A drone workshop gives flying demonstrations in schools and at evening events. Pupils look away from another quadcopter, so the team wants a radio-controlled flying robot in the shape of a butterfly. It flies by flapping its wings, and its outline and wing pattern light up. The audience should recognise a swallow-tailed butterfly from below and follow each wingbeat by eye.

One pilot launches it by hand and lands it on its belly in a hall or, in calm dry weather, on grass. It must turn both ways, and stop beating and come down with still wings if the radio signal is lost. It must work with the team's 2.4 GHz transmitter and its charged packs: two lithium cells, 7.4 V, 600 mAh, 30 × 58 × 12 mm, 32 g, with an XT30 plug. Knocked wings are normal, so one side must be exchangeable at the venue with hand tools.

The workshop builds small drones. It has no money for moulds, and its flat cutting bed takes 900 × 600 mm.

| Target or limit | Value |
|---|---|
| Yearly volume | 10 |
| Wingspan, wings level | 1.5 m, within 50 mm |
| Flying mass | 260 g at most |
| Flight on one pack | 3 minutes |
| Mean electrical power | 30 W at 7.4 V |
| Full wingbeats | 2 a second at most |
| Sideways landing knock at the battery | 20 N |
| Exchange of one side's wings | 15 minutes |
| Loss of signal | beating stops, wings held still |
| Parts and materials | 450 euros each |

# The design

**What the air and the floor ask**

1. **Wing loads.** I size each side for a downstroke of 4.6 N: 2.5 N on the forewing's spar, 0.7 N on its inner rib, and 0.8 and 0.6 N on two hindwing rods. Both sides make 9.2 N, about three times the weight.
2. **Beat.** The stroke runs from 10° below level to 60° above, at 1.5 Hz. Peak speed is π × 70 × 1.5 = 330°/s.
3. **Landing.** At 260 g, stopping from 1.5 m/s in 15 mm gives 0.26 × 1.5² / (2 × 0.015) = 20 N.

**One servo for each side**

4. **Drive.** One motor with a crank could beat both wings and might be lighter. It would have to supply both sides' 2.3 N m, through gears made for ten robots a year. Steering would need another actuator, and still wings a lock. I use two bought brushless servos, which turn the robot by unequal strokes and hold the wings in a V. Bought gearing also serves the cost limit.
5. **Torque.** About the flap axis, the four loads give 2.5 × 0.324 + 0.7 × 0.156 + 0.8 × 0.141 + 0.6 × 0.182 = 1.14 N m. The servo stalls at 2.9 N m and runs free at 750°/s, so at 330°/s it gives 2.9 × (1 − 330/750) = 1.6 N m. At 6.4 V that falls to 1.2 N m, only 8% above a load that I estimated. That isn't shown to be enough: the torque must be measured before release, and the stroke shortened if it falls short. The current limit caps it at 2 N m. I estimate 0.6 N m r.m.s. against 0.9 rated.
6. **Rear bearing.** If the wing hung on the servo alone, its lift would also tip it fore and aft about the arm: (1.4 × 404 + 0.7 × 185 − 2.5 × 101) / 8 = 55 N on each end of the servo's 8 mm journal. So a 2 mm steel pin on the flap axis turns in a crosspiece 257 mm behind the arm, and those forces fall to about 2 N.

**A hindwing that follows**

7. **No second pair of servos.** Two more at 47 g would add 94 g. Instead, each hindwing turns freely on a carbon pin in line with the forewing's root rod. Air presses it against a stop in the downstroke. In the upstroke it trails by up to 20°, until a cloth strip comes taut.
8. **Spring.** A 0.7 mm music-wire spring lifts it back to the stop. Its rate is 206,000 × 0.7⁴ / (64 × 4.6 × 5.5) = 31 N mm/rad, so 35° of preload gives 19 N mm. The hindwing's weight asks about 12.
9. **Root rod.** The stop sends 0.8 × 117 + 0.6 × 158 = 188 N mm forward as torsion. A roll-wrapped 4 × 3 mm tube with plies at 45°, taken at 25 GPa in shear, twists 188 × 196 / (25,000 × 17.2) = 0.086 rad, or 5°. A pultruded tube, at about 5 GPa, would twist 25° and spill the hindwing's air.

**Wings of cloth and rods**

10. **Spar.** This is a pultruded carbon tube, 4 × 3 mm and 732 mm long. At the mouth of its 42 mm socket the moment is 2.5 × 278 = 695 N mm, and 695 / 4.3 = 162 MPa, which is low for pultruded carbon, whose strength is about 1,000 MPa.
11. **Skin.** A foam or film-covered solid wing would add mass at the tip. I use 0.08 mm ripstop polyester, glued to rods of 1.2 to 4 mm. The clear spots are closed with 0.023 mm film, so that they still carry air. One cut shape, about 710 × 490 mm, fits the cutting bed and serves left and right, turned over.
12. **Lights.** About 540 resin-covered lamps on fine wire sit 14 mm apart. Those at the forewing's edge lie 5 mm behind the edge rods, which take the knocks.

**A frame that sets the axes and survives the belly**

13. **Two tubes.** A 5 mm square spine runs from the servo bracket down to the crosspiece. A 3 mm square keel rod below it carries battery, board housing and the cloth body profile. The spine bottoms in a blind socket at each end, where crush lands centre it; this aligns the rear eyes with the servos.
14. **Landing knock.** With the battery fully forward, the keel's lever to the housing is 96 mm: 20 × 96 / 3.98 = 480 MPa. Pultruded carbon bears that, about half its strength, while it is undamaged. The housing's yoke is screwed to the servo bracket, so the knock doesn't have to twist the spine.
15. **Trim.** The battery's two clips clamp anywhere within 30 mm either way. With clips and strap about 36 g moves, which shifts the balance by 36 × 30 / 300 = 3.6 mm.

**Power and leads**

16. Two servos at 4.5 A and the lights make about 9.5 A, behind a 10 A fuse and an XT30 plug rated at 15 A. One board runs radio, gyroscope and servos; the other feeds the lights. Dry use lets the housing have open vents.
17. Each wing's light lead crosses near the flap axis in a slack loop, between a tie on the spine and one on the root rod.

**How ten a year are made**

- Bracket, crosspiece, hubs, connectors, saddles, collars, clips, housing and lid: PA12 powder prints. Moulds would break the cost limit. Closed round sockets are printed 0.05 mm under size and drilled; the connectors at the cloth's edge have open troughs and need no drilling.
- Cloth, film and foam tape: cut by laser, which also seals the cloth's edge. The coupling strips are creased over a warm wire.
- Rods: cut from bought stock. Edge rods are sprung into their curves; the hindwing's is glass fibre, which bears the tighter bend.
- Springs: wound from music wire.
- Bought: servos, clamping arms, receiver, battery, plugs, light strings, strap, ties and screws. The two circuit boards are etched and reflowed.

**Assembly and repair**

1. Glue bracket and crosspiece onto the spine.
2. Set the housing's inserts, offer it up, slide the servos in from the sides and screw them on. Thread in the keel rod.
3. Fit receiver, boards and lid, and plug in the leads. Glue on the body profile with its back rod.
4. Build each side's wings flat on a table, with the cut skin as the jig. Hang the hindwing on its pin with spring, collar and strip.
5. Slide each side's arm onto the servo spline and its pin into the rear eye. Lock the centre and clamp screws.
6. Tie the light leads, fit antennae and clips, then strap in the battery.

To exchange one side, unplug its lights, cut the spine's tie, take out the centre screw, loosen the clamp, raise the wing clear of the antenna, draw it 9 mm forward and take it off outward.

**Check against the brief**

- Volume of 10: met; no piece made here needs a mould.
- Wingspan: met, 2 × (20 + 731) = 1,502 mm.
- Mass: **missed**. Forewings 88, hindwings 24, servos 94, frame 35, battery 32, electronics 22, profile and antennae 5: about 300 g. The servos are the price of separate strokes. Before release, either lighter ones must save the 40 g, at 27 g each and still with 1.14 N m at 330°/s from a pack at 6.4 V, or you must accept 300 g. The model that follows still has the 47 g servos.
- Flight time: to be tested. At 4 A the pack lasts 0.6 / 4 h = 9 minutes.
- Mean power: to be tested; 30 W is an estimate.
- Wingbeat: set at 1.5 a second; to be tested in flight.
- Landing knock: to be tested. The keel rod holds by calculation, but at 300 g the same stop gives 23 N, or about 550 MPa, and the printed yoke is still to be worked out before release.
- Wing exchange: to be tested; two screws, one plug and one tie.
- Loss of signal: to be tested, since the firmware is still to be written.
- Cost: not costed. Bought servos, stock rods and printed fittings serve it, but the parts list must be priced against the 450 euros before release.
- Your packs: met; 30 × 58 mm goes into clips with 31 × 59 mm inside, and the plug is an XT30.
- Your transmitter: open. The receiver is for 2.4 GHz, but must also speak its protocol, which I need from you.

Flight itself is unproven, as are turns both ways and how well an audience recognises the butterfly and follows its beat; all are to be tested. I expect it to balance 26 mm behind the servo flanges, which is too far back to glide flat, so it must come down slowly and steeply, nose high. The hindwing's stop yields 5°, and the tails stream. The battery has no protection chip, and a low pack isn't cut off in the air: the lights are to blink and then the beat is to stop, while radio and servos stay on. If the robot were left switched on after landing with nothing to cut it off, the pack could run so flat that it may catch fire at its next charge. So one transistor on the controller board is to feed servos, lights and the board's own supply, and a latch is to open it when the processor says so. That is once the beat has been still for a minute and the pack is below 6.8 V; a descent from 30 m at 1.5 m/s takes only 20 s. At 6.8 V one cell can be below 3 V only if the other is above 3.8 V. The latch itself is to draw 0.01 mA, or 7 mAh a month, and turning the main switch off and on is to reset it. The model doesn't have this circuit yet: its transistor feeds only servos and lights, and the board's own supply, up to 0.1 A, would still drain the pack. That must be changed before release. The cut-off is to be tested once its firmware is written; until then, the pack must be unplugged after every landing.

design.py (build123d, millimetres) builds the pieces and their assembly, and ends with product, the parts list, where each made piece names the folder of its shop programs. Its other words: bodies: what moves as one, the first standing still; joins: how the copies of a body hold; joints: a tree, each at 0 in the pose drawn; holds_by: the pair that keeps a setting, or hand, or load; stops: copies that meet at the end of a range; springs: their two ends; cables: drawn only; order: each copy with the way it comes from, and how far; show: about six seconds of the product at work; stands: false if it is held, hung or bolted down; slings: cloth or cord fast to two bodies; yearly: how many are made in a year; spec: the ratings, loads, sizes and flows of such a product; drives: what moves each axis; balances: it walks, flies, swims or balances. Part 1 of 3:

FILE: design.py
"""Lit butterfly ornithopter, 1.5 m span: a servo swings each forewing, and a hindwing hinged on its root rod follows."""

import math
from typing import NamedTuple

from build123d import *


# Body coordinates: x to the left wing, y from nose to tail, z out of the back; the origin lies between the flap axes, on the bracket's front face.
# Wing coordinates: s (x) outward from the wing's own hinge, y and z as on the body. Angles in a wing count from outward toward the tail.

# Attitude and axes
HEIGHT, NOSE_UP = 395, 40
# It balances at y = 26, and 4 either way by the battery. That is behind the wings' neutral point in smooth flow (-118) but ahead of the cloth's middle (65),
# where the air pushes once the flow has parted: so it is to fly slowly with the nose 30 to 40 deg high, and not to glide flat
AXIS_X = 20  # each flap axis from the middle
FLAP, FLAP_LOW, FLAP_HIGH = -3, -10, 60  # above level: as drawn, and the ends of the stroke
HIND_RISE, HIND_LAG = 4, 20  # the hindwing above the forewing's plane at rest, and how far it trails below that on the upstroke
LEFT, RIGHT = SIDES = 1, -1

# Cloth, film and glued sockets
CLOTH, FILM = 0.08, 0.023
FORE_SKIN_Z, HIND_SKIN_Z = 2, 6  # underside of the cloth above the wing's hinge
GLUE_GAP, CAP_GAP, EYE_PLAY, END_PLAY = 0.1, 0.3, 0.3, 0.4
SLEEVE_WALL, LEAD_IN, PRINT_UNDER = 1.2, 0.3, 0.05  # sockets and eyes are printed so much under size, and drilled
M2, M3, M2_CLEAR, M3_CLEAR, TAPPING, TAPPING_PILOT = 2, 3, 2.2, 3.2, 2.9, 2.3
NUT_FLATS, NUT_T, NUT_CAP_D, NUT_H = 4, 1.6, 3.8, 2.2  # M2 nut with nylon insert


class Seat(NamedTuple):
    """The end of a rod in its socket: where it lies, the way the rod leaves, the rod's diameter and the socket's depth."""

    s: float
    y: float
    z: float
    angle: float
    d: float
    depth: float = 0

    @property
    def way(self):
        return Vector(1, 0, 0).rotate(Axis.Z, self.angle)

    def at(self, run=0.0):
        return Vector(self.s, self.y, self.z) + self.way * run

    def plane(self, run=0.0):
        return Plane(self.at(run), x_dir=(0, 0, 1), z_dir=self.way)

    def far_end(self, length, depth):
        return Seat(*self.at(length), self.angle + 180, self.d, depth)

    def mirrored(self, side):
        return self if side == LEFT else self._replace(s=-self.s, angle=180 - self.angle)


def under(skin_z, s, y, angle, d, depth=0):
    """The seat of a rod that lies against the underside of a skin."""
    return Seat(s, y, skin_z - d / 2, angle, d, depth)


def over(skin_z, s, y, angle, d, depth=0):
    """The end of a rod that lies on the back of a skin."""
    return Seat(s, y, skin_z + CLOTH + d / 2, angle, d, depth)


def spline(points):
    return Edge.make_spline([Vector(p) for p in points])


def beside(curve, run, inset):
    """The point so far along a curve, moved to its left by the inset."""
    return curve.position_at(run / curve.length) + curve.tangent_at(run / curve.length).rotate(Axis.Z, 90) * inset


def follow(curve, start, end, inset, step=40):
    """Points beside a curve, at even steps between two runs."""
    count = round(abs(end - start) / step)
    return [beside(curve, start + (end - start) * k / count, inset) for k in range(count + 1)]


def on_rim(curve, run, depth, d, inset, skin_z=FORE_SKIN_Z):
    """The end of a rod that follows a skin's edge; with a negative depth it leaves against the edge's run."""
    end, mouth = beside(curve, run, inset), beside(curve, run + depth, inset)
    return under(skin_z, end.X, end.Y, math.degrees(math.atan2(mouth.Y - end.Y, mouth.X - end.X)), d, abs(depth))


# Forewing skin of polyester kite cloth, whose edges the beam seals: the edge from the nose round the tip, the cut-outs for the root's fittings, and the windows
FORE_EDGE = [(35, -61), (100, -108), (160, -149), (298, -214), (470, -237), (620, -234), (700, -227), (726, -219), (731, -203), (718, -175), (695, -153), (630, -135),
             (570, -113), (515, -72), (467, -21), (431, 35), (388, 100), (340, 168), (294, 224), (268, 244), (215, 252), (150, 250), (48, 240)]
FORE_ROOT = [(48, 207), (22, 207), (22, 62), (29, 62), (29, 54), (22, 54), (22, 17), (44, 9), (44, -20), (60, -38), (58, -52), (43, -54)]
FORE_WINDOWS = [
    [(63, -26), (78, -17), (104, -32), (100, -48), (76, -39)], [(70, -62), (92, -80), (112, -92), (114, -68), (90, -60)],
    [(138, -76), (146, -98), (164, -98), (168, -82)], [(190, -88), (198, -118), (228, -126), (228, -98)],
    [(134, -110), (144, -121), (166, -135), (192, -149), (196, -138), (166, -119), (146, -111)], [(222, -146), (240, -172), (280, -190), (304, -188), (304, -150), (262, -146)],
    [(196, -18), (228, -14), (246, 10), (240, 36), (212, 22)], [(146, 8), (168, 0), (180, 28), (166, 50), (144, 40)],
    [(174, 62), (196, 40), (216, 58), (208, 84), (184, 84)], [(214, 96), (234, 72), (258, 84), (256, 106), (228, 108)],
    [(258, 26), (290, 22), (302, 42), (270, 52)], [(272, 110), (288, 78), (303, 84), (290, 118)], [(216, 202), (246, 192), (260, 210), (244, 228), (220, 226)],
    [(342, -150), (340, -192), (362, -210), (400, -212), (416, -185), (408, -148), (375, -140)], [(434, -160), (442, -198), (468, -216), (500, -215), (503, -190), (490, -169), (460, -160)],
    [(338, -106), (364, -114), (372, -86), (366, -62), (345, -68)], [(386, -60), (396, -98), (422, -104), (442, -72), (438, -28), (414, -20), (392, -32)],
    [(458, -60), (464, -100), (490, -138), (514, -144), (517, -112), (496, -82), (474, -60)], [(342, -46), (356, -42), (358, -18), (345, -12)], [(358, 24), (376, 18), (382, 40), (366, 54)]]
INNER_PANE = [(54, -22), (64, -40), (63, -68), (158, -141), (280, -200), (314, -198), (314, -140), (244, -134), (228, -78), (118, -56), (106, -18), (76, -10)]
MIDDLE_PANE = [(130, 24), (148, -6), (200, -28), (240, -18), (310, 22), (312, 106), (286, 128), (214, 114), (166, 84)]
CORNER_PANE = [(208, 188), (254, 182), (268, 212), (248, 236), (208, 234)]
OUTER_PANE = [(329, -140), (329, -202), (358, -221), (510, -225), (510, -154), (526, -146), (522, -106), (478, -50), (440, -16), (388, 52), (350, 62), (322, -64)]
PANE_CORNER = 6
FORE_RIM = spline(FORE_EDGE)

# Forewing frame of carbon, pultruded but for the root rod, whose plies at 45 deg carry the stroke back to the hindwing's stop in torsion
# In the downstroke that stop yields 5 deg, and the rear corner rises 35 mm against 55 at the tip
SPAR, SPAR_BORE, SPAR_LENGTH = under(FORE_SKIN_Z, 14, -33, -14.5, 4, 42), 3, 732
SPAR_TIP = SPAR.far_end(SPAR_LENGTH, 14)
ROOT_ROD, ROOT_BORE, ROOT_LENGTH = under(FORE_SKIN_Z, 24, -8, 90, 4, 22), 3, 234
ROOT_END = ROOT_ROD.far_end(ROOT_LENGTH, 16)
ROD_INSET, TIP_BOW, CORNER_BOW = 2.5, (710, 768), (1415, 1430)  # the edge rods follow the cloth's edge, at radii of 110 or more; between these runs along it, a connector does
LEAD_ROOT, LEAD_TIP, LEAD_BORE = under(FORE_SKIN_Z, 25, -50, -36, 2, 12), on_rim(FORE_RIM, TIP_BOW[0] + 12, -12, 2, ROD_INSET), 1
OUTER_TIP, OUTER_CORNER = under(FORE_SKIN_Z, 727, -197, 128, 1.5, 10), under(FORE_SKIN_Z, 273, 238, -39, 1.5, 10)
TRAIL_ROOT, TRAIL_CORNER = under(FORE_SKIN_Z, 28, 234, 7, 1.5, 13), under(FORE_SKIN_Z, 262, 244, 168, 1.5, 10)
LEAD_PATH, OUTER_PATH, TRAIL_PATH = (follow(FORE_RIM, *runs, ROD_INSET) for runs in ((50, 660), (868, 1300), (1600, 1510)))
INNER_RIB, INNER_RIB_BORE, INNER_RIB_LENGTH = under(FORE_SKIN_Z, 30, -8, 55, 2.5, 15), 1.5, 313
ROOT_RIB, ROOT_RIB_LENGTH = under(FORE_SKIN_Z, 26.5, 154, 27.5, 1.2), 175
MIDDLE_RIB, MIDDLE_RIB_LENGTH = over(FORE_SKIN_Z, 316, -218, 90, 1.2), 416
TIP_RIB, TIP_RIB_LENGTH = over(FORE_SKIN_Z, 613, -233, 110, 1.2), 126
BRACE, BRACE_LENGTH = Seat(33, 226, -3.6, -65, 1.5, 10), 452  # it stands off the cloth and passes under the spar
TIP_SECTION, CORNER_SECTION, SADDLE_L, SADDLE_EYE_L, SADDLE_POST = (4.4, 5), (3.6, 3.2), 12, 8, 3.4  # connectors and saddles; a knock on the tip goes straight into the spar

# Hindwing, about its own hinge; it begins just behind the forewing, so that it can swing past it. Its edge rod is of glass fibre, which bears the bend
HIND_FRONT, HIND_REAR = under(HIND_SKIN_Z, 39, 261, 0, 1.2, 10), under(HIND_SKIN_Z, 25, 266, 65, 1.2, 10)
HIND_PATH = [(90, 261), (145, 264), (187, 283), (218, 317), (244, 367), (255, 415), (245, 456), (214, 485), (176, 490), (140, 478), (104, 447), (78, 408), (57, 355), (40, 302)]
FRONT_RIB, FRONT_RIB_LENGTH = under(HIND_SKIN_Z, 85, 262, 55, 1.2), 256
REAR_RIB, REAR_RIB_LENGTH, HIND_BORE = under(HIND_SKIN_Z, 32, 266, 60, 2, 14), 252, 1
HIND_SPAR, HIND_SPAR_LENGTH = over(HIND_SKIN_Z, 26, 256, 39, 2, 16), 293  # on the back, across the front rib and the edge rod, so that the lobe rises only 20 mm
TAIL_ROD, TAIL_ROD_LENGTH = over(HIND_SKIN_Z, 169, 380, 68, 1.2), 252  # on the back, across the same two
HIND_EDGE = [(180, 256), (223, 305), (252, 364), (264, 415), (257, 458), (240, 486), (234, 502), (245, 527), (267, 562), (288, 595), (291, 613), (274, 624),
             (254, 621), (242, 600), (229, 560), (214, 529), (194, 511), (154, 499), (108, 470), (70, 420), (47, 360), (33, 303), (26, 284)]
HIND_ROOT = [(44, 281), (52, 268), (52, 256)]
HIND_WINDOW = [(130, 298), (154, 298), (166, 322), (150, 336), (136, 320)]
HIND_PANE = [(118, 290), (160, 290), (176, 324), (150, 346), (128, 326)]
STRIP_S, STRIP_Y, STRIP_WIDTH, STRIP_FOOT, STRIP_FOLD = 96, 251, 15, 22, 1  # coupling strip: its step between the wings comes taut at the full lag

# Light strings: resin beads on twin wire
LIGHT_PITCH, BEAD_D, WIRE_WIDTH, WIRE_THICK, LIGHT_INSET = 14, 4.5, 0.9, 0.4, 2.6
BLUE_VOLTS, AMBER_VOLTS = 2.8, 2  # across a lamp; cyan and violet are as blue
SHELTER, FORE_LIT = 5, [(6, 692), (1431, 1477), (1492, 1576)]  # the forewing's lamps lie so far behind its edge rods: along the outer one, and between these runs along the edge
ARCH_H, ARCH_RAMP = 5.5, 4  # between its stretches the wire arches over the spar and the inner rib
HIND_UNLIT = 8, 18  # lengths of edge left dark at each end
FORE_LOOP = [(296, -98), (255, -86), (200, -66), (160, -40), (132, 10), (118, 70), (135, 122), (172, 155), (228, 167), (283, 145), (318, 90), (332, 10), (327, -60), (312, -100)]
HIND_LOOP = [(84, 300), (106, 328), (116, 368), (128, 406), (150, 424), (172, 416), (170, 394), (152, 372)]
ANTENNA_LOOP = [(232, 0), (229, -20), (212, -38), (188, -38), (170, -28), (164, -4)]  # along the antenna and across it
ANTENNA_UNLIT, SPINE_LIGHTS, SPINE_CURL = 22, (54, 244), (228, -81)

# Low-profile servo, 40.5 x 20.5 x 26, holes on 48 x 10; its output lies on y, and its flange bears on y = 0
SERVO_L, SERVO_W, SERVO_FRONT, SERVO_REAR, SERVO_Z = 40.5, 20.5, 9.5, 16.5, -10
FLANGE_L, FLANGE_W, FLANGE_T, FLANGE_HOLE, SERVO_HOLES = 54, 18, 2.5, 4.2, (10, 48)
TOWER_D, TOWER_H, JOURNAL_D, JOURNAL_L, SHOULDER_D, SHOULDER_H = 13, 2.3, 6, 8, 8, 0.7
SPLINE_TEETH, SPLINE_D, SPLINE_ROOT, SPLINE_L, OUTPUT_THREAD = 25, 5.9, 5.4, 3.8, 7  # 25T servo spline
GROMMET, GROMMET_Y = (6.5, 3.5, 3), 13.5  # the lead leaves the lower end wall

# Bought clamping arm for the 25T spline, and the root hub, in whose pocket its blade is bonded and screwed
ARM_Y = -(SERVO_FRONT + TOWER_H + SHOULDER_H)
ARM_H, ARM_T, ARM_W, ARM_L, ARM_BOSS, ARM_TIP, ARM_HOLES = 5.2, 3, 7, 28, 11, 3, (16, 24)
ARM_JAW, ARM_SLIT, ARM_CLAMP_AT, SPLINE_LEAD_IN = (10, 8), 0.8, (-7.3, 0, ARM_H / 2), 0.5
BLADE_Y = ARM_Y - ARM_H + ARM_T  # the blade's rear face
POCKET_FROM, POCKET_PLAY, POCKET_WALL, HUB_SCREW_L = 9.5, 0.3, 1.8, 5  # the play lies in front of the blade, so that the screw clamps solid
HUB_WEB, HUB_WEB_T = [(11, -19), (14, -33), (40, -39.5), (29, -19), (32, -8), (24, -8), (24, -14), (20, -19)], 4.6
HUB_FAN, HUB_FAN_T = [(22, -36), (25, -50), (32, -55), (46, -41.5), (28, -30)], 1.6
HUB_GUSSET = [(24, -12), (31, -10), (37, 2), (24, 12)]
SPAR_WALL, SPAR_TAPER_WALL = 1.8, 1.1

# Rear corner of the forewing, and the hindwing's hinge
CORNER_Y, PIVOT_D, PIVOT_L, PIVOT_DEPTH, PIVOT_BOSS = 240, 2, 18, 9, 5.6
HINGE_PIN, HINGE_PIN_BORE, HINGE_PIN_LENGTH = Seat(ROOT_ROD.s, 228, ROOT_ROD.z, 90, 3, 12), 2, 48  # in line with the root rod
CORNER_ARM, CORNER_ARM_T = [(0, 233), (23, 227), (23, CORNER_Y), (0, CORNER_Y)], 3
EYE_D, EYE_Y, COLLAR_L = 6.2, (245.6, 270), 5
HIND_BAR_Y, HIND_BAR_T, HIND_WEB_T = (246, 252), 4, 1.6
HIND_BEAM, HIND_BEAM_T = [(4, 248), (14, 248), (28, 256), (36, 266), (36, 272), (27, 267), (4, 257)], 5  # from the bearing to the sockets of spar and rear rib
FINGER_S, FINGER_W, FINGER_Y = -12, 5, 235  # the hindwing's stop, inboard of its hinge

# Torsion spring that lifts the hindwing to its stop: 19 N mm against 12 of weight, and 29 at the full lag
SPRING_WIRE, SPRING_R, SPRING_PITCH, SPRING_TURNS, SPRING_LEG, SPRING_PRELOAD, SPRING_Y = 0.7, 2.3, 0.8, 5.5, 13, 35, 240.6
SPRING_SEAT, LUG_S, LUG_L, LUG_T = SPRING_R + SPRING_WIRE / 2, (8, 14), 3.5, 2.5

# Spine and keel rod of square carbon tube with a round bore
SPINE, SPINE_BORE, SPINE_LENGTH, SPINE_SLOPE, SPINE_START = 5, 3.5, 270, 15, (0, -8, -6)
KEEL, KEEL_BORE, KEEL_LENGTH, KEEL_SLOPE = 3, 2, 600, 4
KEEL_START = ((SPINE - KEEL) / 2, -139, -116.3)  # its side is flush with the spine's, for the body profile
KEEL_CAP_D, KEEL_CAP_DEPTH = 6, 6  # a rubber cap blunts its nose
SQUARE_GAP, SQUARE_WALL = 0.3, 1.2
SPINE_GAP, SPINE_LAND, SPINE_LAND_AT = 0.5, 0.8, 1.5  # the spine bottoms in a blind socket at each end, where eight crush lands centre it and leave room for the glue
TIE_W, TIE_T, TIE_HEAD, CORE_D, SPINE_TIE_RUN, WING_TIE_Y = 2.5, 1, (4.5, 3.5, 4), 0.7, 38, 58  # cable ties hold each wing's lead flat on the spine and on its root rod

# Twin servo bracket with the nose
BRACKET_T, SERVO_PLAY, SCREW_BOSS_D, SCREW_BOSS_H = 3, 1, 6, 8  # each servo slides into its fork from the side, with the play all round
SERVO_SCREW_L, YOKE_SCREW_L = 9.5, 13
BRACKET_SLEEVE, BRACKET_SLOTS = 28, [(7.5, 11, 5), (-21.5, 11, 15)]  # slots: height of the middle, width, height
NOSE, NOSE_Z, NOSE_ROUND = (9, 25, 9), -5.5, 3
ANTENNA_D, ANTENNA_LENGTH, ANTENNA_DEPTH, ANTENNA_START, ANTENNA_SWEEP, ANTENNA_RISE = 1.5, 245, 9, (1.5, -20, -6), 42, 3.5

# Crosspiece: a white V from the spine's end up to the two rear pivots
CROSS_Y, CROSS_T, CROSS_FOOT, CROSS_EYE, CROSS_SLIT, CROSS_SLEEVE, CROSS_SOCKET = CORNER_Y + 2, 5, 4, 7.5, 0.8, 12, 20
CROSS_LEG = 7.6, 3.4  # each leg's width at the fork and at its eye
CROSS_ARM, CROSS_ARM_FROM, CROSS_CRADLE = 3.3, (-18.5, -4), (3.6, 9)  # an arm from under the right eye carries the back rod in a cradle

# Body profile of kite cloth, in y and z; it is stretched between the keel rod and the back rod
PROFILE_FRONT, PROFILE_TAIL = 41, 456
PROFILE_BACK = [(PROFILE_FRONT, 3), (150, 8), (222, 12), (262, 19), (330, 19), (375, 10), (405, -5), (432, -39)]
PROFILE_NOTCH = [(231, -62), (240, -62), (240, -50), (248.5, -50), (248.5, -62), (257, -68)]
BACK_ROOT, BACK_INSET, BACK_SHORT = Seat(4, 0.5, 0, 0, 1.2, 10), 2, 6  # the back rod lies on the right side, from a cradle on the bracket to the tail

# Board housing, lid and boards, in y and z about the housing's middle
CASE_AT, CASE_SIZE, CASE_CORNER, CASE_WALL, CASE_FLOOR = (0, 14, -71.5), (48, 59), 2.5, 0.9, 0.8
CASE_BACK, CASE_RIM, LID_T, LID_LIP, LID_PLAY = -5.5, 4, 0.8, 1.2, 0.25
LID_HOLE = 2.4  # ISO 273 medium for M2, since lid and housing are both printed
BOARD_BOSS_D, BOARD_REST_D, INSERT_BOSS_D, INSERT_D, INSERT_L = 4.8, 3.6, 6, 3, 4
YOKE_T, YOKE_BOSS_H = 4, 8  # the yoke bears on the bracket's back, under two servo screws, and its rib runs down to the keel: a knock there doesn't twist the spine
YOKE = [(-17, -36), (15, -36), (2.5, -42.5), (-5, -42.5), (-5, -100), (-7, -100)]  # in x and z
VENT, VENT_COUNT, VENT_PITCH, VENTS_AT = (20, 4), 5, 8, (5, 6)
BOARD_T, BOARD_CORNER = 1, 2
CONTROL_AT, CONTROL_SIZE, CONTROL_HOLES, CONTROL_RESTS = (0, 15.5), (45, 25), [(-19.5, -9), (19.5, 9)], [(-21.5, 11), (21.5, -11), (3, 12)]
LIGHT_AT, LIGHT_SIZE, LIGHT_HOLES, LIGHT_RESTS = (0, -7), (45, 18), [(19.5, 5.5), (-19.5, -5.5)], [(-22, 8.5), (21.5, -8), (-3.5, -8.5)]
BATTERY_SOCKET_AT, SERVO_SOCKETS_AT, SWITCH_AT, BUTTON_AT = (-17.5, 4.5), [(1, 7), (6, 7)], (-9.5, -8.5), (18.5, 0.5)  # on the controller
RECEIVER_PADS_AT, FEED_PADS_AT = (15, -9.8), (13, 6.5)
WING_SOCKETS_AT, BODY_SOCKET_AT, LIGHT_PADS_AT = [(2.5, -4.8), (-9.5, -4.8)], (13, -4.8), (-15, 6.3)  # on the light board
SWITCH_WINDOW, BUTTON_WINDOW, PLUG_PLAY = (11.5, 4), 5, 0.8  # the trim button is 7.3 tall, and stands 2.5 out of the lid
RECEIVER_AT, RECEIVER, TAPE_T, AERIAL_HOLE = (6, -22.5), (20, 10, 3.5), 1, 2


class Plug(NamedTuple):
    """A plug and its socket: their section, the heights of socket, pair and wire ends above the board, and the contacts."""

    length: float
    width: float
    socket_h: float
    pair_h: float
    contact_h: float
    poles: int
    pitch: float
    cavity: float


# Amass XT30, servo plug on a 2.54 header, JST PH
XT30, SERVO_PLUG = Plug(10.2, 5.2, 7.5, 15, 4, 2, 5, 2), Plug(7.8, 2.6, 2.5, 16.5, 8.5, 3, 2.54, 1.6)
PH4, PH2 = Plug(9.9, 4.5, 6, 8, 3, 4, 2, 1.4), Plug(5.9, 4.5, 6, 8, 3, 2, 2, 1.4)
PIN, SHROUD_WALL, SHROUD_FLOOR, CONTACT_GRIP = 0.64, 0.5, 1.5, 0.02

# Battery: a strap draws it down into two clips on the keel rod, which leave it room to swell
BATTERY, BATTERY_ROUND, BATTERY_RUN, BATTERY_PLAY = (30, 58, 12), 2, 67, 0.5  # the run is its middle from the rod's nose, and may shift 30 each way
CLIP_L, CLIP_WALL, CLIP_SIDE, CLIP_TAB, CLIP_JAW, CLIP_SLIT, CLIP_SCREW_Z = 10, 1.2, 5, 9, 7.5, 1.4, -4.6
STRAP_W, STRAP_T, STRAP_LAP = 16, 1, 24
BATTERY_Z = KEEL / 2 + 2

# Places
BODY = Pos(0, 0, HEIGHT) * Rot(-NOSE_UP, 0, 0)
CASE = Plane(CASE_AT, x_dir=(0, 1, 0), z_dir=(1, 0, 0))
SPINE_LINE = Plane(SPINE_START, x_dir=(1, 0, 0), z_dir=Vector(0, 1, 0).rotate(Axis.X, -SPINE_SLOPE))
KEEL_LINE = Plane(KEEL_START, x_dir=(1, 0, 0), z_dir=Vector(0, 1, 0).rotate(Axis.X, KEEL_SLOPE))
PROFILE = Plane((SPINE / 2, 0, 0), x_dir=(0, 1, 0), z_dir=(1, 0, 0))
CLIP_RUN = BATTERY[1] / 2 + BATTERY_PLAY + CLIP_WALL - CLIP_L / 2
BOARD_SCREWS = [Vector(at) + Vector(hole) for at, holes in ((CONTROL_AT, CONTROL_HOLES), (LIGHT_AT, LIGHT_HOLES)) for hole in holes]
SERVO_SCREWS = [(i * SERVO_HOLES[0] / 2, SERVO_Z + k * SERVO_HOLES[1] / 2) for i in (-1, 1) for k in (-1, 1)]
FLANGE_SCREWS = [(side * AXIS_X + x, z) for side in SIDES for x, z in SERVO_SCREWS]
YOKE_SCREWS = [(x, z) for x, z in FLANGE_SCREWS if abs(x) < AXIS_X and z < SERVO_Z]
BRACKET_SCREWS = [at for at in FLANGE_SCREWS if at not in YOKE_SCREWS]
ON_BASE = (Align.CENTER, Align.CENTER, Align.MIN)


def hind_hinge(side):
    """The hindwing's coordinates within the forewing's."""
    return Pos(side * ROOT_ROD.s, 0, ROOT_ROD.z) * Rot(0, -side * HIND_RISE, 0)


def antenna_line(side):
    """The antenna's coordinates on the body: x along it (against it on the right side), z up."""
    x, y, z = ANTENNA_START
    return Pos(side * x, y, z) * Rot(0, 0, -side * ANTENNA_SWEEP) * Rot(0, -side * ANTENNA_RISE, 0)


def at_station(line, y):
    """The cross-section of the spine or the keel rod where it passes y."""
    return line.offset((y - line.origin.Y) / line.z_dir.Y)


def crossing(seat, path):
    """Where the brace passes over a rod, as a seat on that rod."""
    brace = Edge.make_line(BRACE.at(), BRACE.at(BRACE_LENGTH))
    point = path.closest_points(brace)[0]
    way = path.tangent_at(point)
    return Seat(*point, math.degrees(math.atan2(way.Y, way.X)), seat.d)


# Features that the pieces share

def add_rod(plane, d, length, mode=Mode.ADD):
    with Locations(plane):
        Cylinder(d / 2, length, align=ON_BASE, mode=mode)


def add_lead_in(plane, d):
    """A countersink in a mouth that faces along the plane's z."""
    with Locations(plane.offset(-LEAD_IN)):
        Cone(d / 2, d / 2 + LEAD_IN, LEAD_IN, align=ON_BASE, mode=Mode.SUBTRACT)


def add_sleeve(seat):
    add_rod(seat.plane(-SLEEVE_WALL), seat.d + 2 * SLEEVE_WALL, seat.depth + SLEEVE_WALL)


def cut_socket(seat, gap=GLUE_GAP):
    add_rod(seat.plane(), seat.d + gap - PRINT_UNDER, seat.depth + SLEEVE_WALL, Mode.SUBTRACT)
    add_lead_in(seat.plane(seat.depth), seat.d + gap - PRINT_UNDER)


def cut_through(seat, gap):
    """A hole through a sleeve that has the seat's depth, with a lead-in at each end."""
    cut_socket(seat, gap)
    add_lead_in(seat.far_end(0, 0).plane(), seat.d + gap - PRINT_UNDER)


def add_trough(seat, width, start, end, mode=Mode.ADD):
    """A U-section round a rod that is open toward the skin."""
    with BuildSketch(seat.plane(start)) as section:
        SlotCenterPoint((width / 2, 0), (0, 0), width)
    extrude(section.sketch, amount=end - start, mode=mode)


def add_plate(points, z, thickness):
    with BuildSketch(Plane.XY.offset(z - thickness / 2)) as outline:
        Polygon(*points, align=None)
    extrude(outline.sketch, amount=thickness, dir=(0, 0, 1))


def add_square(plane, width, length, mode=Mode.ADD):
    with Locations(plane):
        Box(width, width, length, mode=mode)


def add_square_sleeve(plane, hole, length):
    with BuildSketch(plane) as section:
        RectangleRounded(*[hole + 2 * SQUARE_WALL] * 2, SQUARE_WALL)
    extrude(section.sketch, amount=length / 2, both=True)


def cut_square_hole(plane, rod, length):
    """The hole for a square tube through a sleeve of that length, with its lead-ins."""
    add_square(plane, rod + SQUARE_GAP, length, Mode.SUBTRACT)
    for way in (-1, 1):
        cut_square_lead_in(plane.offset(way * (length / 2 - LEAD_IN)), rod + SQUARE_GAP, way * LEAD_IN)


def cut_square_lead_in(plane, width, depth):
    with BuildSketch(plane) as throat:
        Rectangle(width, width)
    with BuildSketch(plane.offset(depth)) as mouth:
        Rectangle(width + 2 * abs(depth), width + 2 * abs(depth))
    loft([throat.sketch, mouth.sketch], mode=Mode.SUBTRACT)


def add_spine_socket(floor, depth):
    add_square_sleeve(floor.offset((depth - SQUARE_WALL) / 2), SPINE + SPINE_GAP, depth + SQUARE_WALL)


def cut_spine_socket(floor, depth):
    """A blind socket, with two lands on each wall."""
    with BuildSketch(floor) as section:
        Rectangle(SPINE + SPINE_GAP, SPINE + SPINE_GAP)
        with PolarLocations(SPINE / 2, 4), GridLocations(0, 2 * SPINE_LAND_AT, 1, 2):
            Rectangle(SPINE_GAP, SPINE_LAND, align=(Align.MIN, Align.CENTER), mode=Mode.SUBTRACT)
    extrude(section.sketch, amount=depth, mode=Mode.SUBTRACT)
    cut_square_lead_in(floor.offset(depth - 2 * LEAD_IN), SPINE, 2 * LEAD_IN)


def spline_outline():
    """The corners of the 25T servo spline."""
    return [tuple(Vector((SPLINE_ROOT if k % 2 else SPLINE_D) / 2, 0).rotate(Axis.Z, 180 * k / SPLINE_TEETH))[:2] for k in range(2 * SPLINE_TEETH)]


def handed(side):
    if side == RIGHT:
        mirror(about=Plane.YZ, mode=Mode.REPLACE)


# Rods and tubes, bought by the metre; the edge rods are sprung into their curves

def make_rod(d, length, bore=0):
    with BuildPart() as rod:
        Cylinder(d / 2, length, align=ON_BASE)
        if bore:
            Cylinder(bore / 2, length, align=ON_BASE, mode=Mode.SUBTRACT)
    return rod.part


def make_square_tube(width, length, bore):
    with BuildPart() as tube:
        with BuildSketch():
            Rectangle(width, width)
            Circle(bore / 2, mode=Mode.SUBTRACT)
        extrude(amount=length)
    return tube.part


def rod_path(first, points, last):
    """The middle of an edge rod, on z = 0: straight in both sockets, and bowed between."""
    a, b = first._replace(z=0), last._replace(z=0)
    with BuildLine() as path:
        Line(a.at(), a.at(a.depth + 3))
        Spline(a.at(a.depth + 3), *points, b.at(b.depth + 3), tangents=(a.way, -b.way), tangent_scalars=(1, 1))
        Line(b.at(b.depth + 3), b.at())
    return path.wire()


def make_edge_rod(first, points, last, bore=0):
    path = rod_path(first, points, last)
    with BuildPart() as rod:
        with BuildSketch(first._replace(z=0).plane()):
            Circle(first.d / 2)
            if bore:
                Circle(bore / 2, mode=Mode.SUBTRACT)
        sweep(path=path)
    return rod.part


def make_keel_cap():
    with BuildPart() as cap:
        Cylinder(KEEL_CAP_D / 2, KEEL_CAP_DEPTH, align=ON_BASE)
        Sphere(KEEL_CAP_D / 2, arc_size2=0, align=(Align.CENTER, Align.CENTER, Align.MAX))
        Box(KEEL, KEEL, KEEL_CAP_DEPTH, align=ON_BASE, mode=Mode.SUBTRACT)
    return cap.part


# Skins, panes and body profile

def window(points):
    return Face(Wire([Edge.make_spline([Vector(p) for p in points], periodic=True)]))


def make_skin(edge, root, windows):
    panes = [window(points) for points in windows]
    with BuildPart() as skin:
        with BuildSketch():
            with BuildLine():
                Spline(*edge)
                Polyline(edge[-1], *root, edge[0])
            make_face()
            add(panes, mode=Mode.SUBTRACT)
        extrude(amount=CLOTH, dir=(0, 0, 1))
    return skin.part


def make_forewing_skin():
    return make_skin(FORE_EDGE, FORE_ROOT, FORE_WINDOWS)


def make_hindwing_skin():
    return make_skin(HIND_EDGE, HIND_ROOT, [HIND_WINDOW])


def make_pane(points):
    """Clear film that closes the windows from the back."""
    with BuildPart() as pane:
        with BuildSketch() as outline:
            Polygon(*points, align=None)
            fillet(outline.vertices(), PANE_CORNER)
        extrude(amount=FILM, dir=(0, 0, 1))
    return pane.part


def belly(y):
    """The point of the keel rod's lower edge at y."""
    return y, at_station(KEEL_LINE, y).origin.Z - KEEL / 2


def make_body_profile():
    with BuildPart() as profile:
        with BuildSketch():
            with BuildLine():
                Spline(*PROFILE_BACK, belly(PROFILE_TAIL))
                Polyline(belly(PROFILE_TAIL), belly(PROFILE_NOTCH[-1][0]), *PROFILE_NOTCH[::-1], belly(PROFILE_NOTCH[0][0]), belly(PROFILE_FRONT), PROFILE_BACK[0])
            make_face()
        extrude(amount=CLOTH, dir=(0, 0, 1))
    return profile.part


PROFILE_RIM = spline([*PROFILE_BACK, belly(PROFILE_TAIL)])
BACK_PATH = follow(PROFILE_RIM, 10, PROFILE_RIM.length - 50, -BACK_INSET, step=70)
BACK_TAIL = on_rim(PROFILE_RIM, PROFILE_RIM.length - BACK_SHORT, -BACK_ROOT.depth, BACK_ROOT.d, -BACK_INSET)
BACK_PLANE = PROFILE.offset(-BACK_ROOT.d / 2)


def across_back_rod(y):
    """The back rod's cross-section where it passes y, with x upward."""
    path = rod_path(BACK_ROOT, BACK_PATH, BACK_TAIL)
    point = path.closest_points(Edge.make_line((y, -SPINE_LENGTH), (y, SPINE_LENGTH)))[0]
    way = Vector(0, *tuple(path.tangent_at(point))[:2])
    return Plane(BACK_PLANE.from_local_coords(point), x_dir=way.rotate(Axis.X, 90), z_dir=way)


def cut_cradle(y, length):
    """A trough for the back rod, open upward."""
    width = BACK_ROOT.d + CAP_GAP
    with BuildSketch(across_back_rod(y)) as section:
        SlotCenterPoint((width, 0), (0, 0), width)
    extrude(section.sketch, amount=length / 2, both=True, mode=Mode.SUBTRACT)


def strip_rise():
    """Length of the strip's upright part between its two folds, at its middle."""
    rise = math.radians(HIND_RISE)
    hind_back = ROOT_ROD.z + (HIND_SKIN_Z + CLOTH - STRIP_FOLD) / math.cos(rise) + (STRIP_S - ROOT_ROD.s) * math.tan(rise)
    return hind_back - (FORE_SKIN_Z + CLOTH) - (STRIP_FOLD + CLOTH)


def make_coupling_strip(side):
    """A step of cloth whose two feet are glued to the backs of the two wings."""
    outside = STRIP_FOLD + CLOTH
    lower, upper = Pos(0, 0, outside), Pos(0, outside + STRIP_FOLD, outside + strip_rise()) * Rot(0, -HIND_RISE, 0) * Rot(180, 0, 0)
    with BuildPart() as strip:
        for fold in (lower, upper):
            with BuildSketch(Plane(fold * Plane.YZ.location)):
                Circle(outside)
                Circle(STRIP_FOLD, mode=Mode.SUBTRACT)
                Rectangle(outside, outside, align=(Align.MIN, Align.MAX), mode=Mode.INTERSECT)
                with Locations((0, -STRIP_FOLD)):
                    Rectangle(STRIP_FOOT, CLOTH, align=Align.MAX)
            extrude(amount=STRIP_WIDTH / 2, both=True)
        corners = [(fold * Pos(k * STRIP_WIDTH / 2, 0, 0)).position for fold, k in ((lower, -1), (lower, 1), (upper, 1), (upper, -1))]
        with BuildSketch(Plane.XZ.offset(-STRIP_FOLD)):
            Polygon(*((p.X, p.Z) for p in corners), align=None)
        extrude(amount=CLOTH, dir=(0, 1, 0))
        handed(side)
    return strip.part


# Light strings, bought by the metre and laid under z = 0; each lamp is a half ball and the twin wire one flat band

def spaced(points, unlit=(0, 0), inset=0.0):
    """Places of the lamps along a curve, moved to its left by the inset."""
    curve = spline(points)
    return [beside(curve, unlit[0] + k * LIGHT_PITCH, inset) for k in range(int((curve.length - sum(unlit)) / LIGHT_PITCH) + 1)]


def add_arch(a, b):
    """The wire between two lamps, where it passes over a rod."""
    span = (b - a).length
    upper = [(0, -WIRE_THICK), (ARCH_RAMP, -ARCH_H), (span - ARCH_RAMP, -ARCH_H), (span, -WIRE_THICK)]
    lower = [(span, -3 * WIRE_THICK), (span - ARCH_RAMP + WIRE_THICK / 2, -ARCH_H - WIRE_THICK), (ARCH_RAMP - WIRE_THICK / 2, -ARCH_H - WIRE_THICK), (0, -3 * WIRE_THICK)]
    with BuildSketch(Plane(a, x_dir=b - a, z_dir=(b - a).rotate(Axis.Z, -90))) as side_view:
        Polygon(*upper[::-1], *lower[::-1], align=None)
    extrude(side_view.sketch, amount=WIRE_WIDTH / 2, both=True)


def make_string(side, *stretches, wire_on=()):
    """Stretches of beads on a twin wire, which may run on past the last lamp."""
    *stretches, wire_on = ([Vector(side * p.X, p.Y) for p in points] for points in (*stretches, wire_on))
    with BuildPart() as string:
        with BuildSketch():
            for run in (*stretches[:-1], [*stretches[-1], *wire_on]):
                across = [(b - a).normalized().rotate(Axis.Z, 90) * WIRE_WIDTH / 2 for a, b in zip([run[0], *run], [*run[1:], run[-1]])]
                Polygon(*(p - n for p, n in zip(run, across)), *(p + n for p, n in zip(run[::-1], across[::-1])), align=None)
        extrude(amount=WIRE_THICK, dir=(0, 0, -1))
        with Locations(*(lamp for lamps in stretches for lamp in lamps)):
            Sphere(BEAD_D / 2, arc_size2=0, align=(Align.CENTER, Align.CENTER, Align.MAX))
        for before, after in zip(stretches, stretches[1:]):
            add_arch(before[-1], after[0])
    return string.part


OUTER_LINE = rod_path(OUTER_TIP, OUTER_PATH, OUTER_CORNER)
LEAD_LAMPS, CORNER_LAMPS, TRAIL_LAMPS = (follow(FORE_RIM, *runs, ROD_INSET + SHELTER, LIGHT_PITCH) for runs in FORE_LIT)
FORE_STRETCHES = [LEAD_LAMPS, follow(OUTER_LINE, 0, OUTER_LINE.length, SHELTER, LIGHT_PITCH) + CORNER_LAMPS, TRAIL_LAMPS]
FORE_EDGE_LAMPS, FORE_LOOP_LAMPS = [lamp for lamps in FORE_STRETCHES for lamp in lamps], spaced(FORE_LOOP)
HIND_EDGE_LAMPS, HIND_LOOP_LAMPS = spaced(HIND_EDGE, HIND_UNLIT, LIGHT_INSET), spaced(HIND_LOOP)
ANTENNA_LAMPS = spaced([(ANTENNA_UNLIT, 0), ANTENNA_LOOP[0]]) + spaced(ANTENNA_LOOP, (LIGHT_PITCH, 20))
SPINE_LAMPS = spaced([tuple(SPINE_LINE.offset(run).origin)[1:] for run in SPINE_LIGHTS]) + [Vector(SPINE_CURL)]


# Printed fittings of the wings

ARM_PLANE = Plane((0, ARM_Y, 0), x_dir=(1, 0, 0), z_dir=(0, -1, 0))
HUB_SEATS = (SPAR, LEAD_ROOT, INNER_RIB, ROOT_ROD)
POCKET_BACK = Plane((0, BLADE_Y + POCKET_WALL, 0), x_dir=(1, 0, 0), z_dir=(0, 1, 0))


def make_root_hub(side):
    """A pocket for the servo arm, and a fan of sockets for the forewing's rods."""
    pocket = ARM_T + POCKET_PLAY, ARM_W + POCKET_PLAY
    middle = BLADE_Y - pocket[0] / 2
    with BuildPart() as hub:
        with Locations((POCKET_FROM, middle, 0)):
            Box(ARM_L + POCKET_WALL - POCKET_FROM, *(v + 2 * POCKET_WALL for v in pocket), align=(Align.MIN, Align.CENTER, Align.CENTER))
        fillet(hub.edges().filter_by(Axis.X), 1)
        add_plate(HUB_WEB, 0, HUB_WEB_T)
        for outline in (HUB_FAN, HUB_GUSSET):
            add_plate(outline, ROOT_ROD.z, HUB_FAN_T)
        with Locations(SPAR.plane(-SPAR_WALL)):
            Cone(SPAR.d / 2 + SPAR_WALL, SPAR.d / 2 + SPAR_TAPER_WALL, SPAR.depth + SPAR_WALL, align=ON_BASE)
        for seat in (LEAD_ROOT, INNER_RIB):
            add_sleeve(seat)
        add_rod(ROOT_ROD.plane(BLADE_Y - ROOT_ROD.y), ROOT_ROD.d + 2 * SLEEVE_WALL, ROOT_ROD.depth + ROOT_ROD.y - BLADE_Y)
        for seat in HUB_SEATS:
            cut_socket(seat)
        with BuildSketch(Plane.YZ.offset(POCKET_FROM)):
            with Locations((middle, 0)):
                Rectangle(*pocket)
        extrude(amount=ARM_L + POCKET_PLAY - POCKET_FROM, mode=Mode.SUBTRACT)
        chamfer(hub.faces().filter_by(Plane.YZ).sort_by(Axis.X)[0].inner_wires()[0].edges(), 2 * LEAD_IN)
        with Locations(POCKET_BACK), Locations((ARM_HOLES[0], 0)):
            Hole(M3_CLEAR / 2, HUB_SCREW_L + 1)
        handed(side)
    return hub.part


PIVOT = Seat(0, CORNER_Y - PIVOT_DEPTH, 0, 90, PIVOT_D, PIVOT_DEPTH)
CORNER_SEATS = (ROOT_END, HINGE_PIN, TRAIL_ROOT, BRACE, PIVOT)


def make_corner_connector(side):
    """Ends the root rod, trailing rod and brace, carries the pivot pin on the flap axis and the hindwing's hinge pin, and has the hindwing's stop pad and the lug for its spring."""
    with BuildPart() as corner:
        add_rod(ROOT_END.plane(ROOT_END.y - CORNER_Y), ROOT_END.d + 2 * SLEEVE_WALL, ROOT_END.depth + CORNER_Y - ROOT_END.y)
        add_rod(PIVOT.plane(-SLEEVE_WALL), PIVOT_BOSS, PIVOT.depth + SLEEVE_WALL)
        add_plate(CORNER_ARM, 0, CORNER_ARM_T)
        with Locations((ROOT_ROD.s, BRACE.y - 4, BRACE.z)):
            Box(BRACE.s - ROOT_ROD.s + 2, TRAIL_ROOT.y - BRACE.y + 5, ROOT_ROD.z - BRACE.z, align=Align.MIN)
        for seat in (TRAIL_ROOT, BRACE):
            add_sleeve(seat)
        with Locations(hind_hinge(LEFT) * Pos(FINGER_S, FINGER_Y, SPRING_SEAT)):
            Box(FINGER_W, FINGER_W, CORNER_ARM_T, align=(Align.CENTER, Align.MIN, Align.MAX))
        with Locations((ROOT_ROD.s + LUG_S[0], CORNER_Y + LUG_L, ROOT_ROD.z - SPRING_SEAT)):
            Box(LUG_S[1] - LUG_S[0], CORNER_Y + LUG_L - BRACE.y, LUG_T, align=(Align.MIN, Align.MAX, Align.MAX))
        for seat in CORNER_SEATS:
            cut_socket(seat)
        handed(side)
    return corner.part


def make_cap(seats, bow, width, thickness, side):
    """Joins rod ends: a trough for each, which is glued over it onto the cloth, and a bow that carries the cloth's edge between them."""
    outer, inner = (follow(FORE_RIM, *bow, ROD_INSET + way * width / 2, step=5) for way in (-1, 1))
    with BuildPart() as cap:
        for seat in seats:
            add_trough(seat, seat.d + 2 * SLEEVE_WALL, -SLEEVE_WALL, seat.depth)
        with BuildSketch(Plane.XY.offset(FORE_SKIN_Z)):
            with BuildLine():
                Spline(*outer)
                Line(outer[-1], inner[-1])
                Spline(*inner)
                Line(inner[0], outer[0])
            make_face()
        extrude(amount=thickness, dir=(0, 0, -1))
        split(bisect_by=Plane.XY.offset(FORE_SKIN_Z), keep=Keep.BOTTOM)
        for seat in seats:
            add_trough(seat, seat.d + CAP_GAP, -CAP_GAP, seat.depth + 2 * SLEEVE_WALL, Mode.SUBTRACT)
        handed(side)
    return cap.part


def make_tip_connector(side):
    return make_cap((LEAD_TIP, SPAR_TIP, OUTER_TIP), TIP_BOW, *TIP_SECTION, side)


def make_edge_connector(side):
    return make_cap((OUTER_CORNER, TRAIL_CORNER), CORNER_BOW, *CORNER_SECTION, side)


SPAR_CROSSING = crossing(SPAR, Edge.make_line(SPAR.at(), SPAR_TIP.at()))
LEAD_CROSSING = crossing(LEAD_ROOT, rod_path(LEAD_ROOT, LEAD_PATH, LEAD_TIP).edges().sort_by(SortBy.LENGTH)[-1].moved(Pos(0, 0, LEAD_ROOT.z)))


def brace_eye(rod):
    """The brace's hole in the saddle on that rod."""
    middle = BRACE._replace(s=rod.s, y=rod.y)
    return Seat(*middle.at(-SADDLE_EYE_L / 2), BRACE.angle, BRACE.d, SADDLE_EYE_L)


def make_saddle(rod, side):
    """A trough over a rod, with an eye for the brace that crosses it."""
    eye = brace_eye(rod)
    with BuildPart() as saddle:
        add_trough(rod, rod.d + 2 * SLEEVE_WALL, -SADDLE_L / 2, SADDLE_L / 2)
        add_rod(eye.plane(), eye.d + 2 * SLEEVE_WALL, eye.depth)
        add_rod(Plane((rod.s, rod.y, eye.z)), SADDLE_POST, rod.z - eye.z)
        split(bisect_by=Plane.XY.offset(FORE_SKIN_Z), keep=Keep.BOTTOM)
        add_trough(rod, rod.d + CAP_GAP, -SADDLE_L, SADDLE_L, Mode.SUBTRACT)
        cut_through(eye, GLUE_GAP)
        handed(side)
    return saddle.part


def hinge_bore(span):
    return Seat(0, span[0], 0, 90, HINGE_PIN.d, span[1] - span[0])


HIND_SEATS = (HIND_FRONT, HIND_SPAR, REAR_RIB, HIND_REAR)


def make_hindwing_hub(side):
    """The hindwing's bearing on its hinge pin, with sockets for its edge rod, spar and rear rib, its stop finger and the lug for its spring."""
    web = [tuple(p)[:2] for p in (HIND_SPAR.at(), HIND_FRONT.at(), *(seat.at(seat.depth - 2) for seat in (HIND_FRONT, REAR_RIB, HIND_REAR)), HIND_REAR.at())]
    with BuildPart() as hub:
        add_rod(hinge_bore(EYE_Y).plane(), EYE_D, EYE_Y[1] - EYE_Y[0])
        with BuildSketch(Plane.XZ.offset(-HIND_BAR_Y[0])):
            SlotCenterPoint((LUG_S[0] / 4, HIND_FRONT.z / 2), (LUG_S[0] / 2, HIND_FRONT.z), HIND_WEB_T)
        extrude(amount=HIND_BAR_Y[0] - HIND_BEAM[-1][1])
        add_plate(web, REAR_RIB.z, HIND_WEB_T)
        add_plate(HIND_BEAM, SPRING_SEAT + HIND_BEAM_T / 2, HIND_BEAM_T)
        with BuildSketch(Plane.XY.offset(SPRING_SEAT)):
            with Locations((FINGER_S - FINGER_W / 2, HIND_BAR_Y[1])):
                Rectangle(LUG_S[1] - FINGER_S + FINGER_W / 2, HIND_BAR_Y[1] - HIND_BAR_Y[0], align=(Align.MIN, Align.MAX))
                Rectangle(FINGER_W, HIND_BAR_Y[1] - FINGER_Y, align=(Align.MIN, Align.MAX))
            with Locations((LUG_S[0], HIND_BAR_Y[0])):
                Rectangle(LUG_S[1] - LUG_S[0], LUG_L, align=(Align.MIN, Align.MAX))
        extrude(amount=HIND_BAR_T)
        for seat in HIND_SEATS:
            add_sleeve(seat)
        cut_through(hinge_bore(EYE_Y), EYE_PLAY)
        for seat in HIND_SEATS:
            cut_socket(seat)
        handed(side)
    return hub.part


SPRING_WRAP = 360 * SPRING_TURNS - HIND_RISE
SPRING_COIL = Plane((0, 0, 0), x_dir=(0, 0, -1), z_dir=(0, 1, 0)).location * Edge.make_helix(SPRING_PITCH, SPRING_PITCH * SPRING_WRAP / 360, SPRING_R)
SPRING_TIPS = SPRING_COIL @ 0 + Vector(SPRING_LEG, 0, 0), SPRING_COIL @ 1 + Vector(SPRING_LEG, 0, 0).rotate(Axis.Y, -HIND_RISE)


def make_hindwing_spring(side):
    """It winds tighter as the hindwing trails."""
    with BuildPart() as spring:
        with BuildLine() as wire:
            add(SPRING_COIL)
            for end, tip in enumerate(SPRING_TIPS):
                Line(SPRING_COIL @ end, tip)
        with BuildSketch(Plane(SPRING_TIPS[0], z_dir=(-1, 0, 0))):
            Circle(SPRING_WIRE / 2)
        sweep(path=wire.wire())
        handed(side)
    return spring.part


COLLAR_BORE = hinge_bore((0, COLLAR_L))


def make_collar():
    with BuildPart() as collar:
        add_rod(COLLAR_BORE.plane(), EYE_D, COLLAR_L)
        cut_through(COLLAR_BORE, GLUE_GAP)
    return collar.part


# Drive

def make_servo_arm():
    """The bought arm: a slit boss that a screw draws shut on the spline, and a blade with two tapped holes."""
    with BuildPart() as arm:
        with BuildSketch():
            Circle(ARM_BOSS / 2)
            Rectangle(*ARM_JAW, align=(Align.MAX, Align.CENTER))
        extrude(amount=ARM_H)
        fillet(arm.edges().filter_by(Axis.Z).group_by(Axis.X)[0], LEAD_IN)
        with BuildSketch(Plane.XY.offset(ARM_H)) as blade:
            Rectangle(ARM_L, ARM_W, align=(Align.MIN, Align.CENTER))
            fillet(blade.vertices().group_by(Axis.X)[-1], ARM_TIP)
            with Locations(*((s, 0) for s in ARM_HOLES)):
                Circle(M3 / 2, mode=Mode.SUBTRACT)
        extrude(amount=-ARM_T)
        with BuildSketch():
            Polygon(*spline_outline(), align=None)
        extrude(amount=SPLINE_L, mode=Mode.SUBTRACT)
        Cone(SPLINE_ROOT / 2 + SPLINE_LEAD_IN, SPLINE_ROOT / 2 - 0.1, SPLINE_LEAD_IN + 0.1, align=ON_BASE, mode=Mode.SUBTRACT)
        with BuildSketch():
            Circle(M3_CLEAR / 2)
            Rectangle(ARM_JAW[0], ARM_SLIT, align=(Align.MAX, Align.CENTER))
        extrude(amount=ARM_H, mode=Mode.SUBTRACT)
        for way, d in ((1, M2_CLEAR), (-1, M2)):
            add_rod(Plane(ARM_CLAMP_AT, z_dir=(0, way, 0)), d, ARM_JAW[1] / 2, Mode.SUBTRACT)
    return arm.part

def make_servo_case():
    """The bought servo's case: gear cover with the bearing tower, flange, finned motor section and bottom cover."""
    with BuildPart() as case:
        with BuildSketch(Plane.XZ.offset(-SERVO_REAR)):
            with Locations((0, SERVO_Z)):
                RectangleRounded(SERVO_W, SERVO_L, 1.5)
        extrude(amount=SERVO_FRONT + SERVO_REAR)
        chamfer(case.faces().filter_by(Plane.XZ).edges(), 0.6)
        with BuildSketch(*(Plane.XZ.offset(-y) for y in (3.5, 6, 8.5, 11))):
            with Locations((0, SERVO_Z)):
                Rectangle(SERVO_W, SERVO_L)
                RectangleRounded(SERVO_W - 0.8, SERVO_L - 0.8, 1.2, mode=Mode.SUBTRACT)
        extrude(amount=0.6, mode=Mode.SUBTRACT)
        with BuildSketch(Plane.XZ):
            with Locations((0, SERVO_Z)):
                RectangleRounded(FLANGE_W, FLANGE_L, 3)
            with Locations(*SERVO_SCREWS):
                Circle(FLANGE_HOLE / 2, mode=Mode.SUBTRACT)
        extrude(amount=FLANGE_T)
        add_rod(Plane.XZ.offset(SERVO_FRONT), TOWER_D, TOWER_H)
        add_rod(Plane.XZ.offset(SERVO_FRONT + TOWER_H - JOURNAL_L), JOURNAL_D + 0.05, JOURNAL_L, Mode.SUBTRACT)
        with Locations((0, GROMMET_Y, SERVO_Z - SERVO_L / 2)):
            Box(*GROMMET, align=(Align.CENTER, Align.CENTER, Align.MAX))
    return case.part


def make_servo_output():
    with BuildPart() as output:
        Cylinder(SHOULDER_D / 2, SHOULDER_H - 0.1, align=(Align.CENTER, Align.CENTER, Align.MAX))
        Cylinder(JOURNAL_D / 2, SHOULDER_H + JOURNAL_L - 0.1, align=(Align.CENTER, Align.CENTER, Align.MAX))
        with BuildSketch():
            Polygon(*spline_outline(), align=None)
        extrude(amount=SPLINE_L)
        add_rod(Plane.XY.offset(SPLINE_L - OUTPUT_THREAD), M3, OUTPUT_THREAD, Mode.SUBTRACT)
    return output.part


def antenna_plane(side, run=0.0):
    return Plane(antenna_line(side) * Rot(0, side * 90, 0)).offset(run)


def make_servo_bracket():
    """Holds both servos side by side on the spine's nose, each in a fork, and the antennae and the back rod."""
    web, cradle = 2 * AXIS_X - SERVO_W - SERVO_PLAY, across_back_rod(BACK_ROOT.s + BACK_ROOT.depth / 2).origin
    with BuildPart() as bracket:
        with BuildSketch(Plane.XZ) as plate:
            with Locations((0, SERVO_Z)):
                Rectangle(web, SERVO_HOLES[1])
                with GridLocations(0, SERVO_HOLES[1], 1, 2):
                    SlotCenterToCenter(2 * AXIS_X + SERVO_HOLES[0], SERVO_HOLES[1] - SERVO_L - SERVO_PLAY)
            fillet([v for v in plate.vertices() if abs(v.X) < AXIS_X / 2], SERVO_PLAY)
            for z, width, height in BRACKET_SLOTS:
                with Locations((0, z)):
                    RectangleRounded(width, height, 2, mode=Mode.SUBTRACT)
        extrude(amount=-BRACKET_T)
        chamfer(bracket.faces().sort_by(Axis.Y)[0].edges(), LEAD_IN)
        with BuildSketch(Plane.XZ.offset(-BRACKET_T)):
            with Locations(*BRACKET_SCREWS):
                Circle(SCREW_BOSS_D / 2)
        extrude(amount=BRACKET_T - SCREW_BOSS_H)
        with Locations(*(Plane.XZ.shift_origin((x, 0, z)) for x, z in BRACKET_SCREWS)):
            CounterSinkHole(TAPPING_PILOT / 2, TAPPING / 2 + 0.1, counter_sink_angle=90)
        with Locations(*(Plane.XZ.shift_origin((x, 0, z)) for x, z in YOKE_SCREWS)):
            Hole(M3_CLEAR / 2)
        with BuildSketch(Plane.XZ.offset(-1)):
            with Locations((0, NOSE_Z)):
                RectangleRounded(NOSE[0], NOSE[2], NOSE_ROUND)
        extrude(amount=NOSE[1])
        fillet(bracket.faces().sort_by(Axis.Y)[0].edges(), NOSE_ROUND - 1)
        add_spine_socket(SPINE_LINE, BRACKET_SLEEVE)
        with BuildSketch(Plane.YZ.offset(cradle.X)):
            front, rear, top = BRACKET_T / 2, BACK_ROOT.s + BACK_ROOT.depth, cradle.Z + BACK_ROOT.d
            Polygon((front, at_station(SPINE_LINE, front).origin.Z), (rear, top - 3 * BACK_ROOT.d), (rear, top), (front, top), align=None)
        extrude(amount=BACK_ROOT.d / 2 + SLEEVE_WALL, both=True)
        cut_cradle(cradle.Y + CAP_GAP, BACK_ROOT.depth + 3 * CAP_GAP)
        cut_spine_socket(SPINE_LINE, BRACKET_SLEEVE)
        for side in SIDES:
            add_rod(antenna_plane(side), ANTENNA_D + 2 * SLEEVE_WALL, ANTENNA_DEPTH)
        for side in SIDES:
            add_rod(antenna_plane(side), ANTENNA_D + GLUE_GAP - PRINT_UNDER, ANTENNA_DEPTH, Mode.SUBTRACT)
            add_lead_in(antenna_plane(side, ANTENNA_DEPTH), ANTENNA_D + GLUE_GAP - PRINT_UNDER)
    return bracket.part


# Frame

CROSS_BORE = Seat(AXIS_X, CROSS_Y, 0, 90, PIVOT_D, CROSS_T)


def make_crosspiece():
    """The spine's end bottoms in its socket, which sets the eyes on the flap axes."""
    middle = CROSS_Y + CROSS_T / 2
    on_keel, back = at_station(KEEL_LINE, middle), across_back_rod(middle)
    cradle = back.shift_origin(back.from_local_coords((-BACK_ROOT.d / 2, (BACK_ROOT.d - CROSS_CRADLE[0]) / 2 - GLUE_GAP)))
    floor = Plane(SPINE_LINE.offset(SPINE_LENGTH).origin, x_dir=(1, 0, 0), z_dir=-SPINE_LINE.z_dir)
    fork, foot, top = (Vector(plane.origin.X, plane.origin.Z) for plane in (at_station(SPINE_LINE, middle), on_keel, cradle))
    eyes, (at_fork, at_eye) = [Vector(side * AXIS_X, 0) for side in SIDES], (Vector(width / 2, 0) for width in CROSS_LEG)
    with BuildPart() as cross:
        with BuildSketch(Plane.XZ.offset(-CROSS_Y)):
            for eye in eyes:
                Polygon(fork - at_fork, fork + at_fork, eye + at_eye, eye - at_eye, align=None)
            SlotCenterPoint((fork + foot) / 2, foot, CROSS_FOOT)
            SlotCenterPoint((Vector(CROSS_ARM_FROM) + top) / 2, top, CROSS_ARM)
            with Locations(*eyes):
                Circle(CROSS_EYE / 2)
                Rectangle(CROSS_SLIT, CROSS_EYE, align=(Align.CENTER, Align.MIN), mode=Mode.SUBTRACT)
        extrude(amount=-CROSS_T)
        for side in SIDES:
            cut_through(CROSS_BORE.mirrored(side), EYE_PLAY)
        add_rod(cradle.offset(-CROSS_CRADLE[1] / 2), *CROSS_CRADLE)
        cut_cradle(middle, CROSS_CRADLE[1] + 2 * CAP_GAP)
        add_spine_socket(floor, CROSS_SOCKET)
        cut_spine_socket(floor, CROSS_SOCKET)
        add_square_sleeve(on_keel, KEEL + SQUARE_GAP, CROSS_SLEEVE)
        cut_square_hole(on_keel, KEEL, CROSS_SLEEVE)
    return cross.part
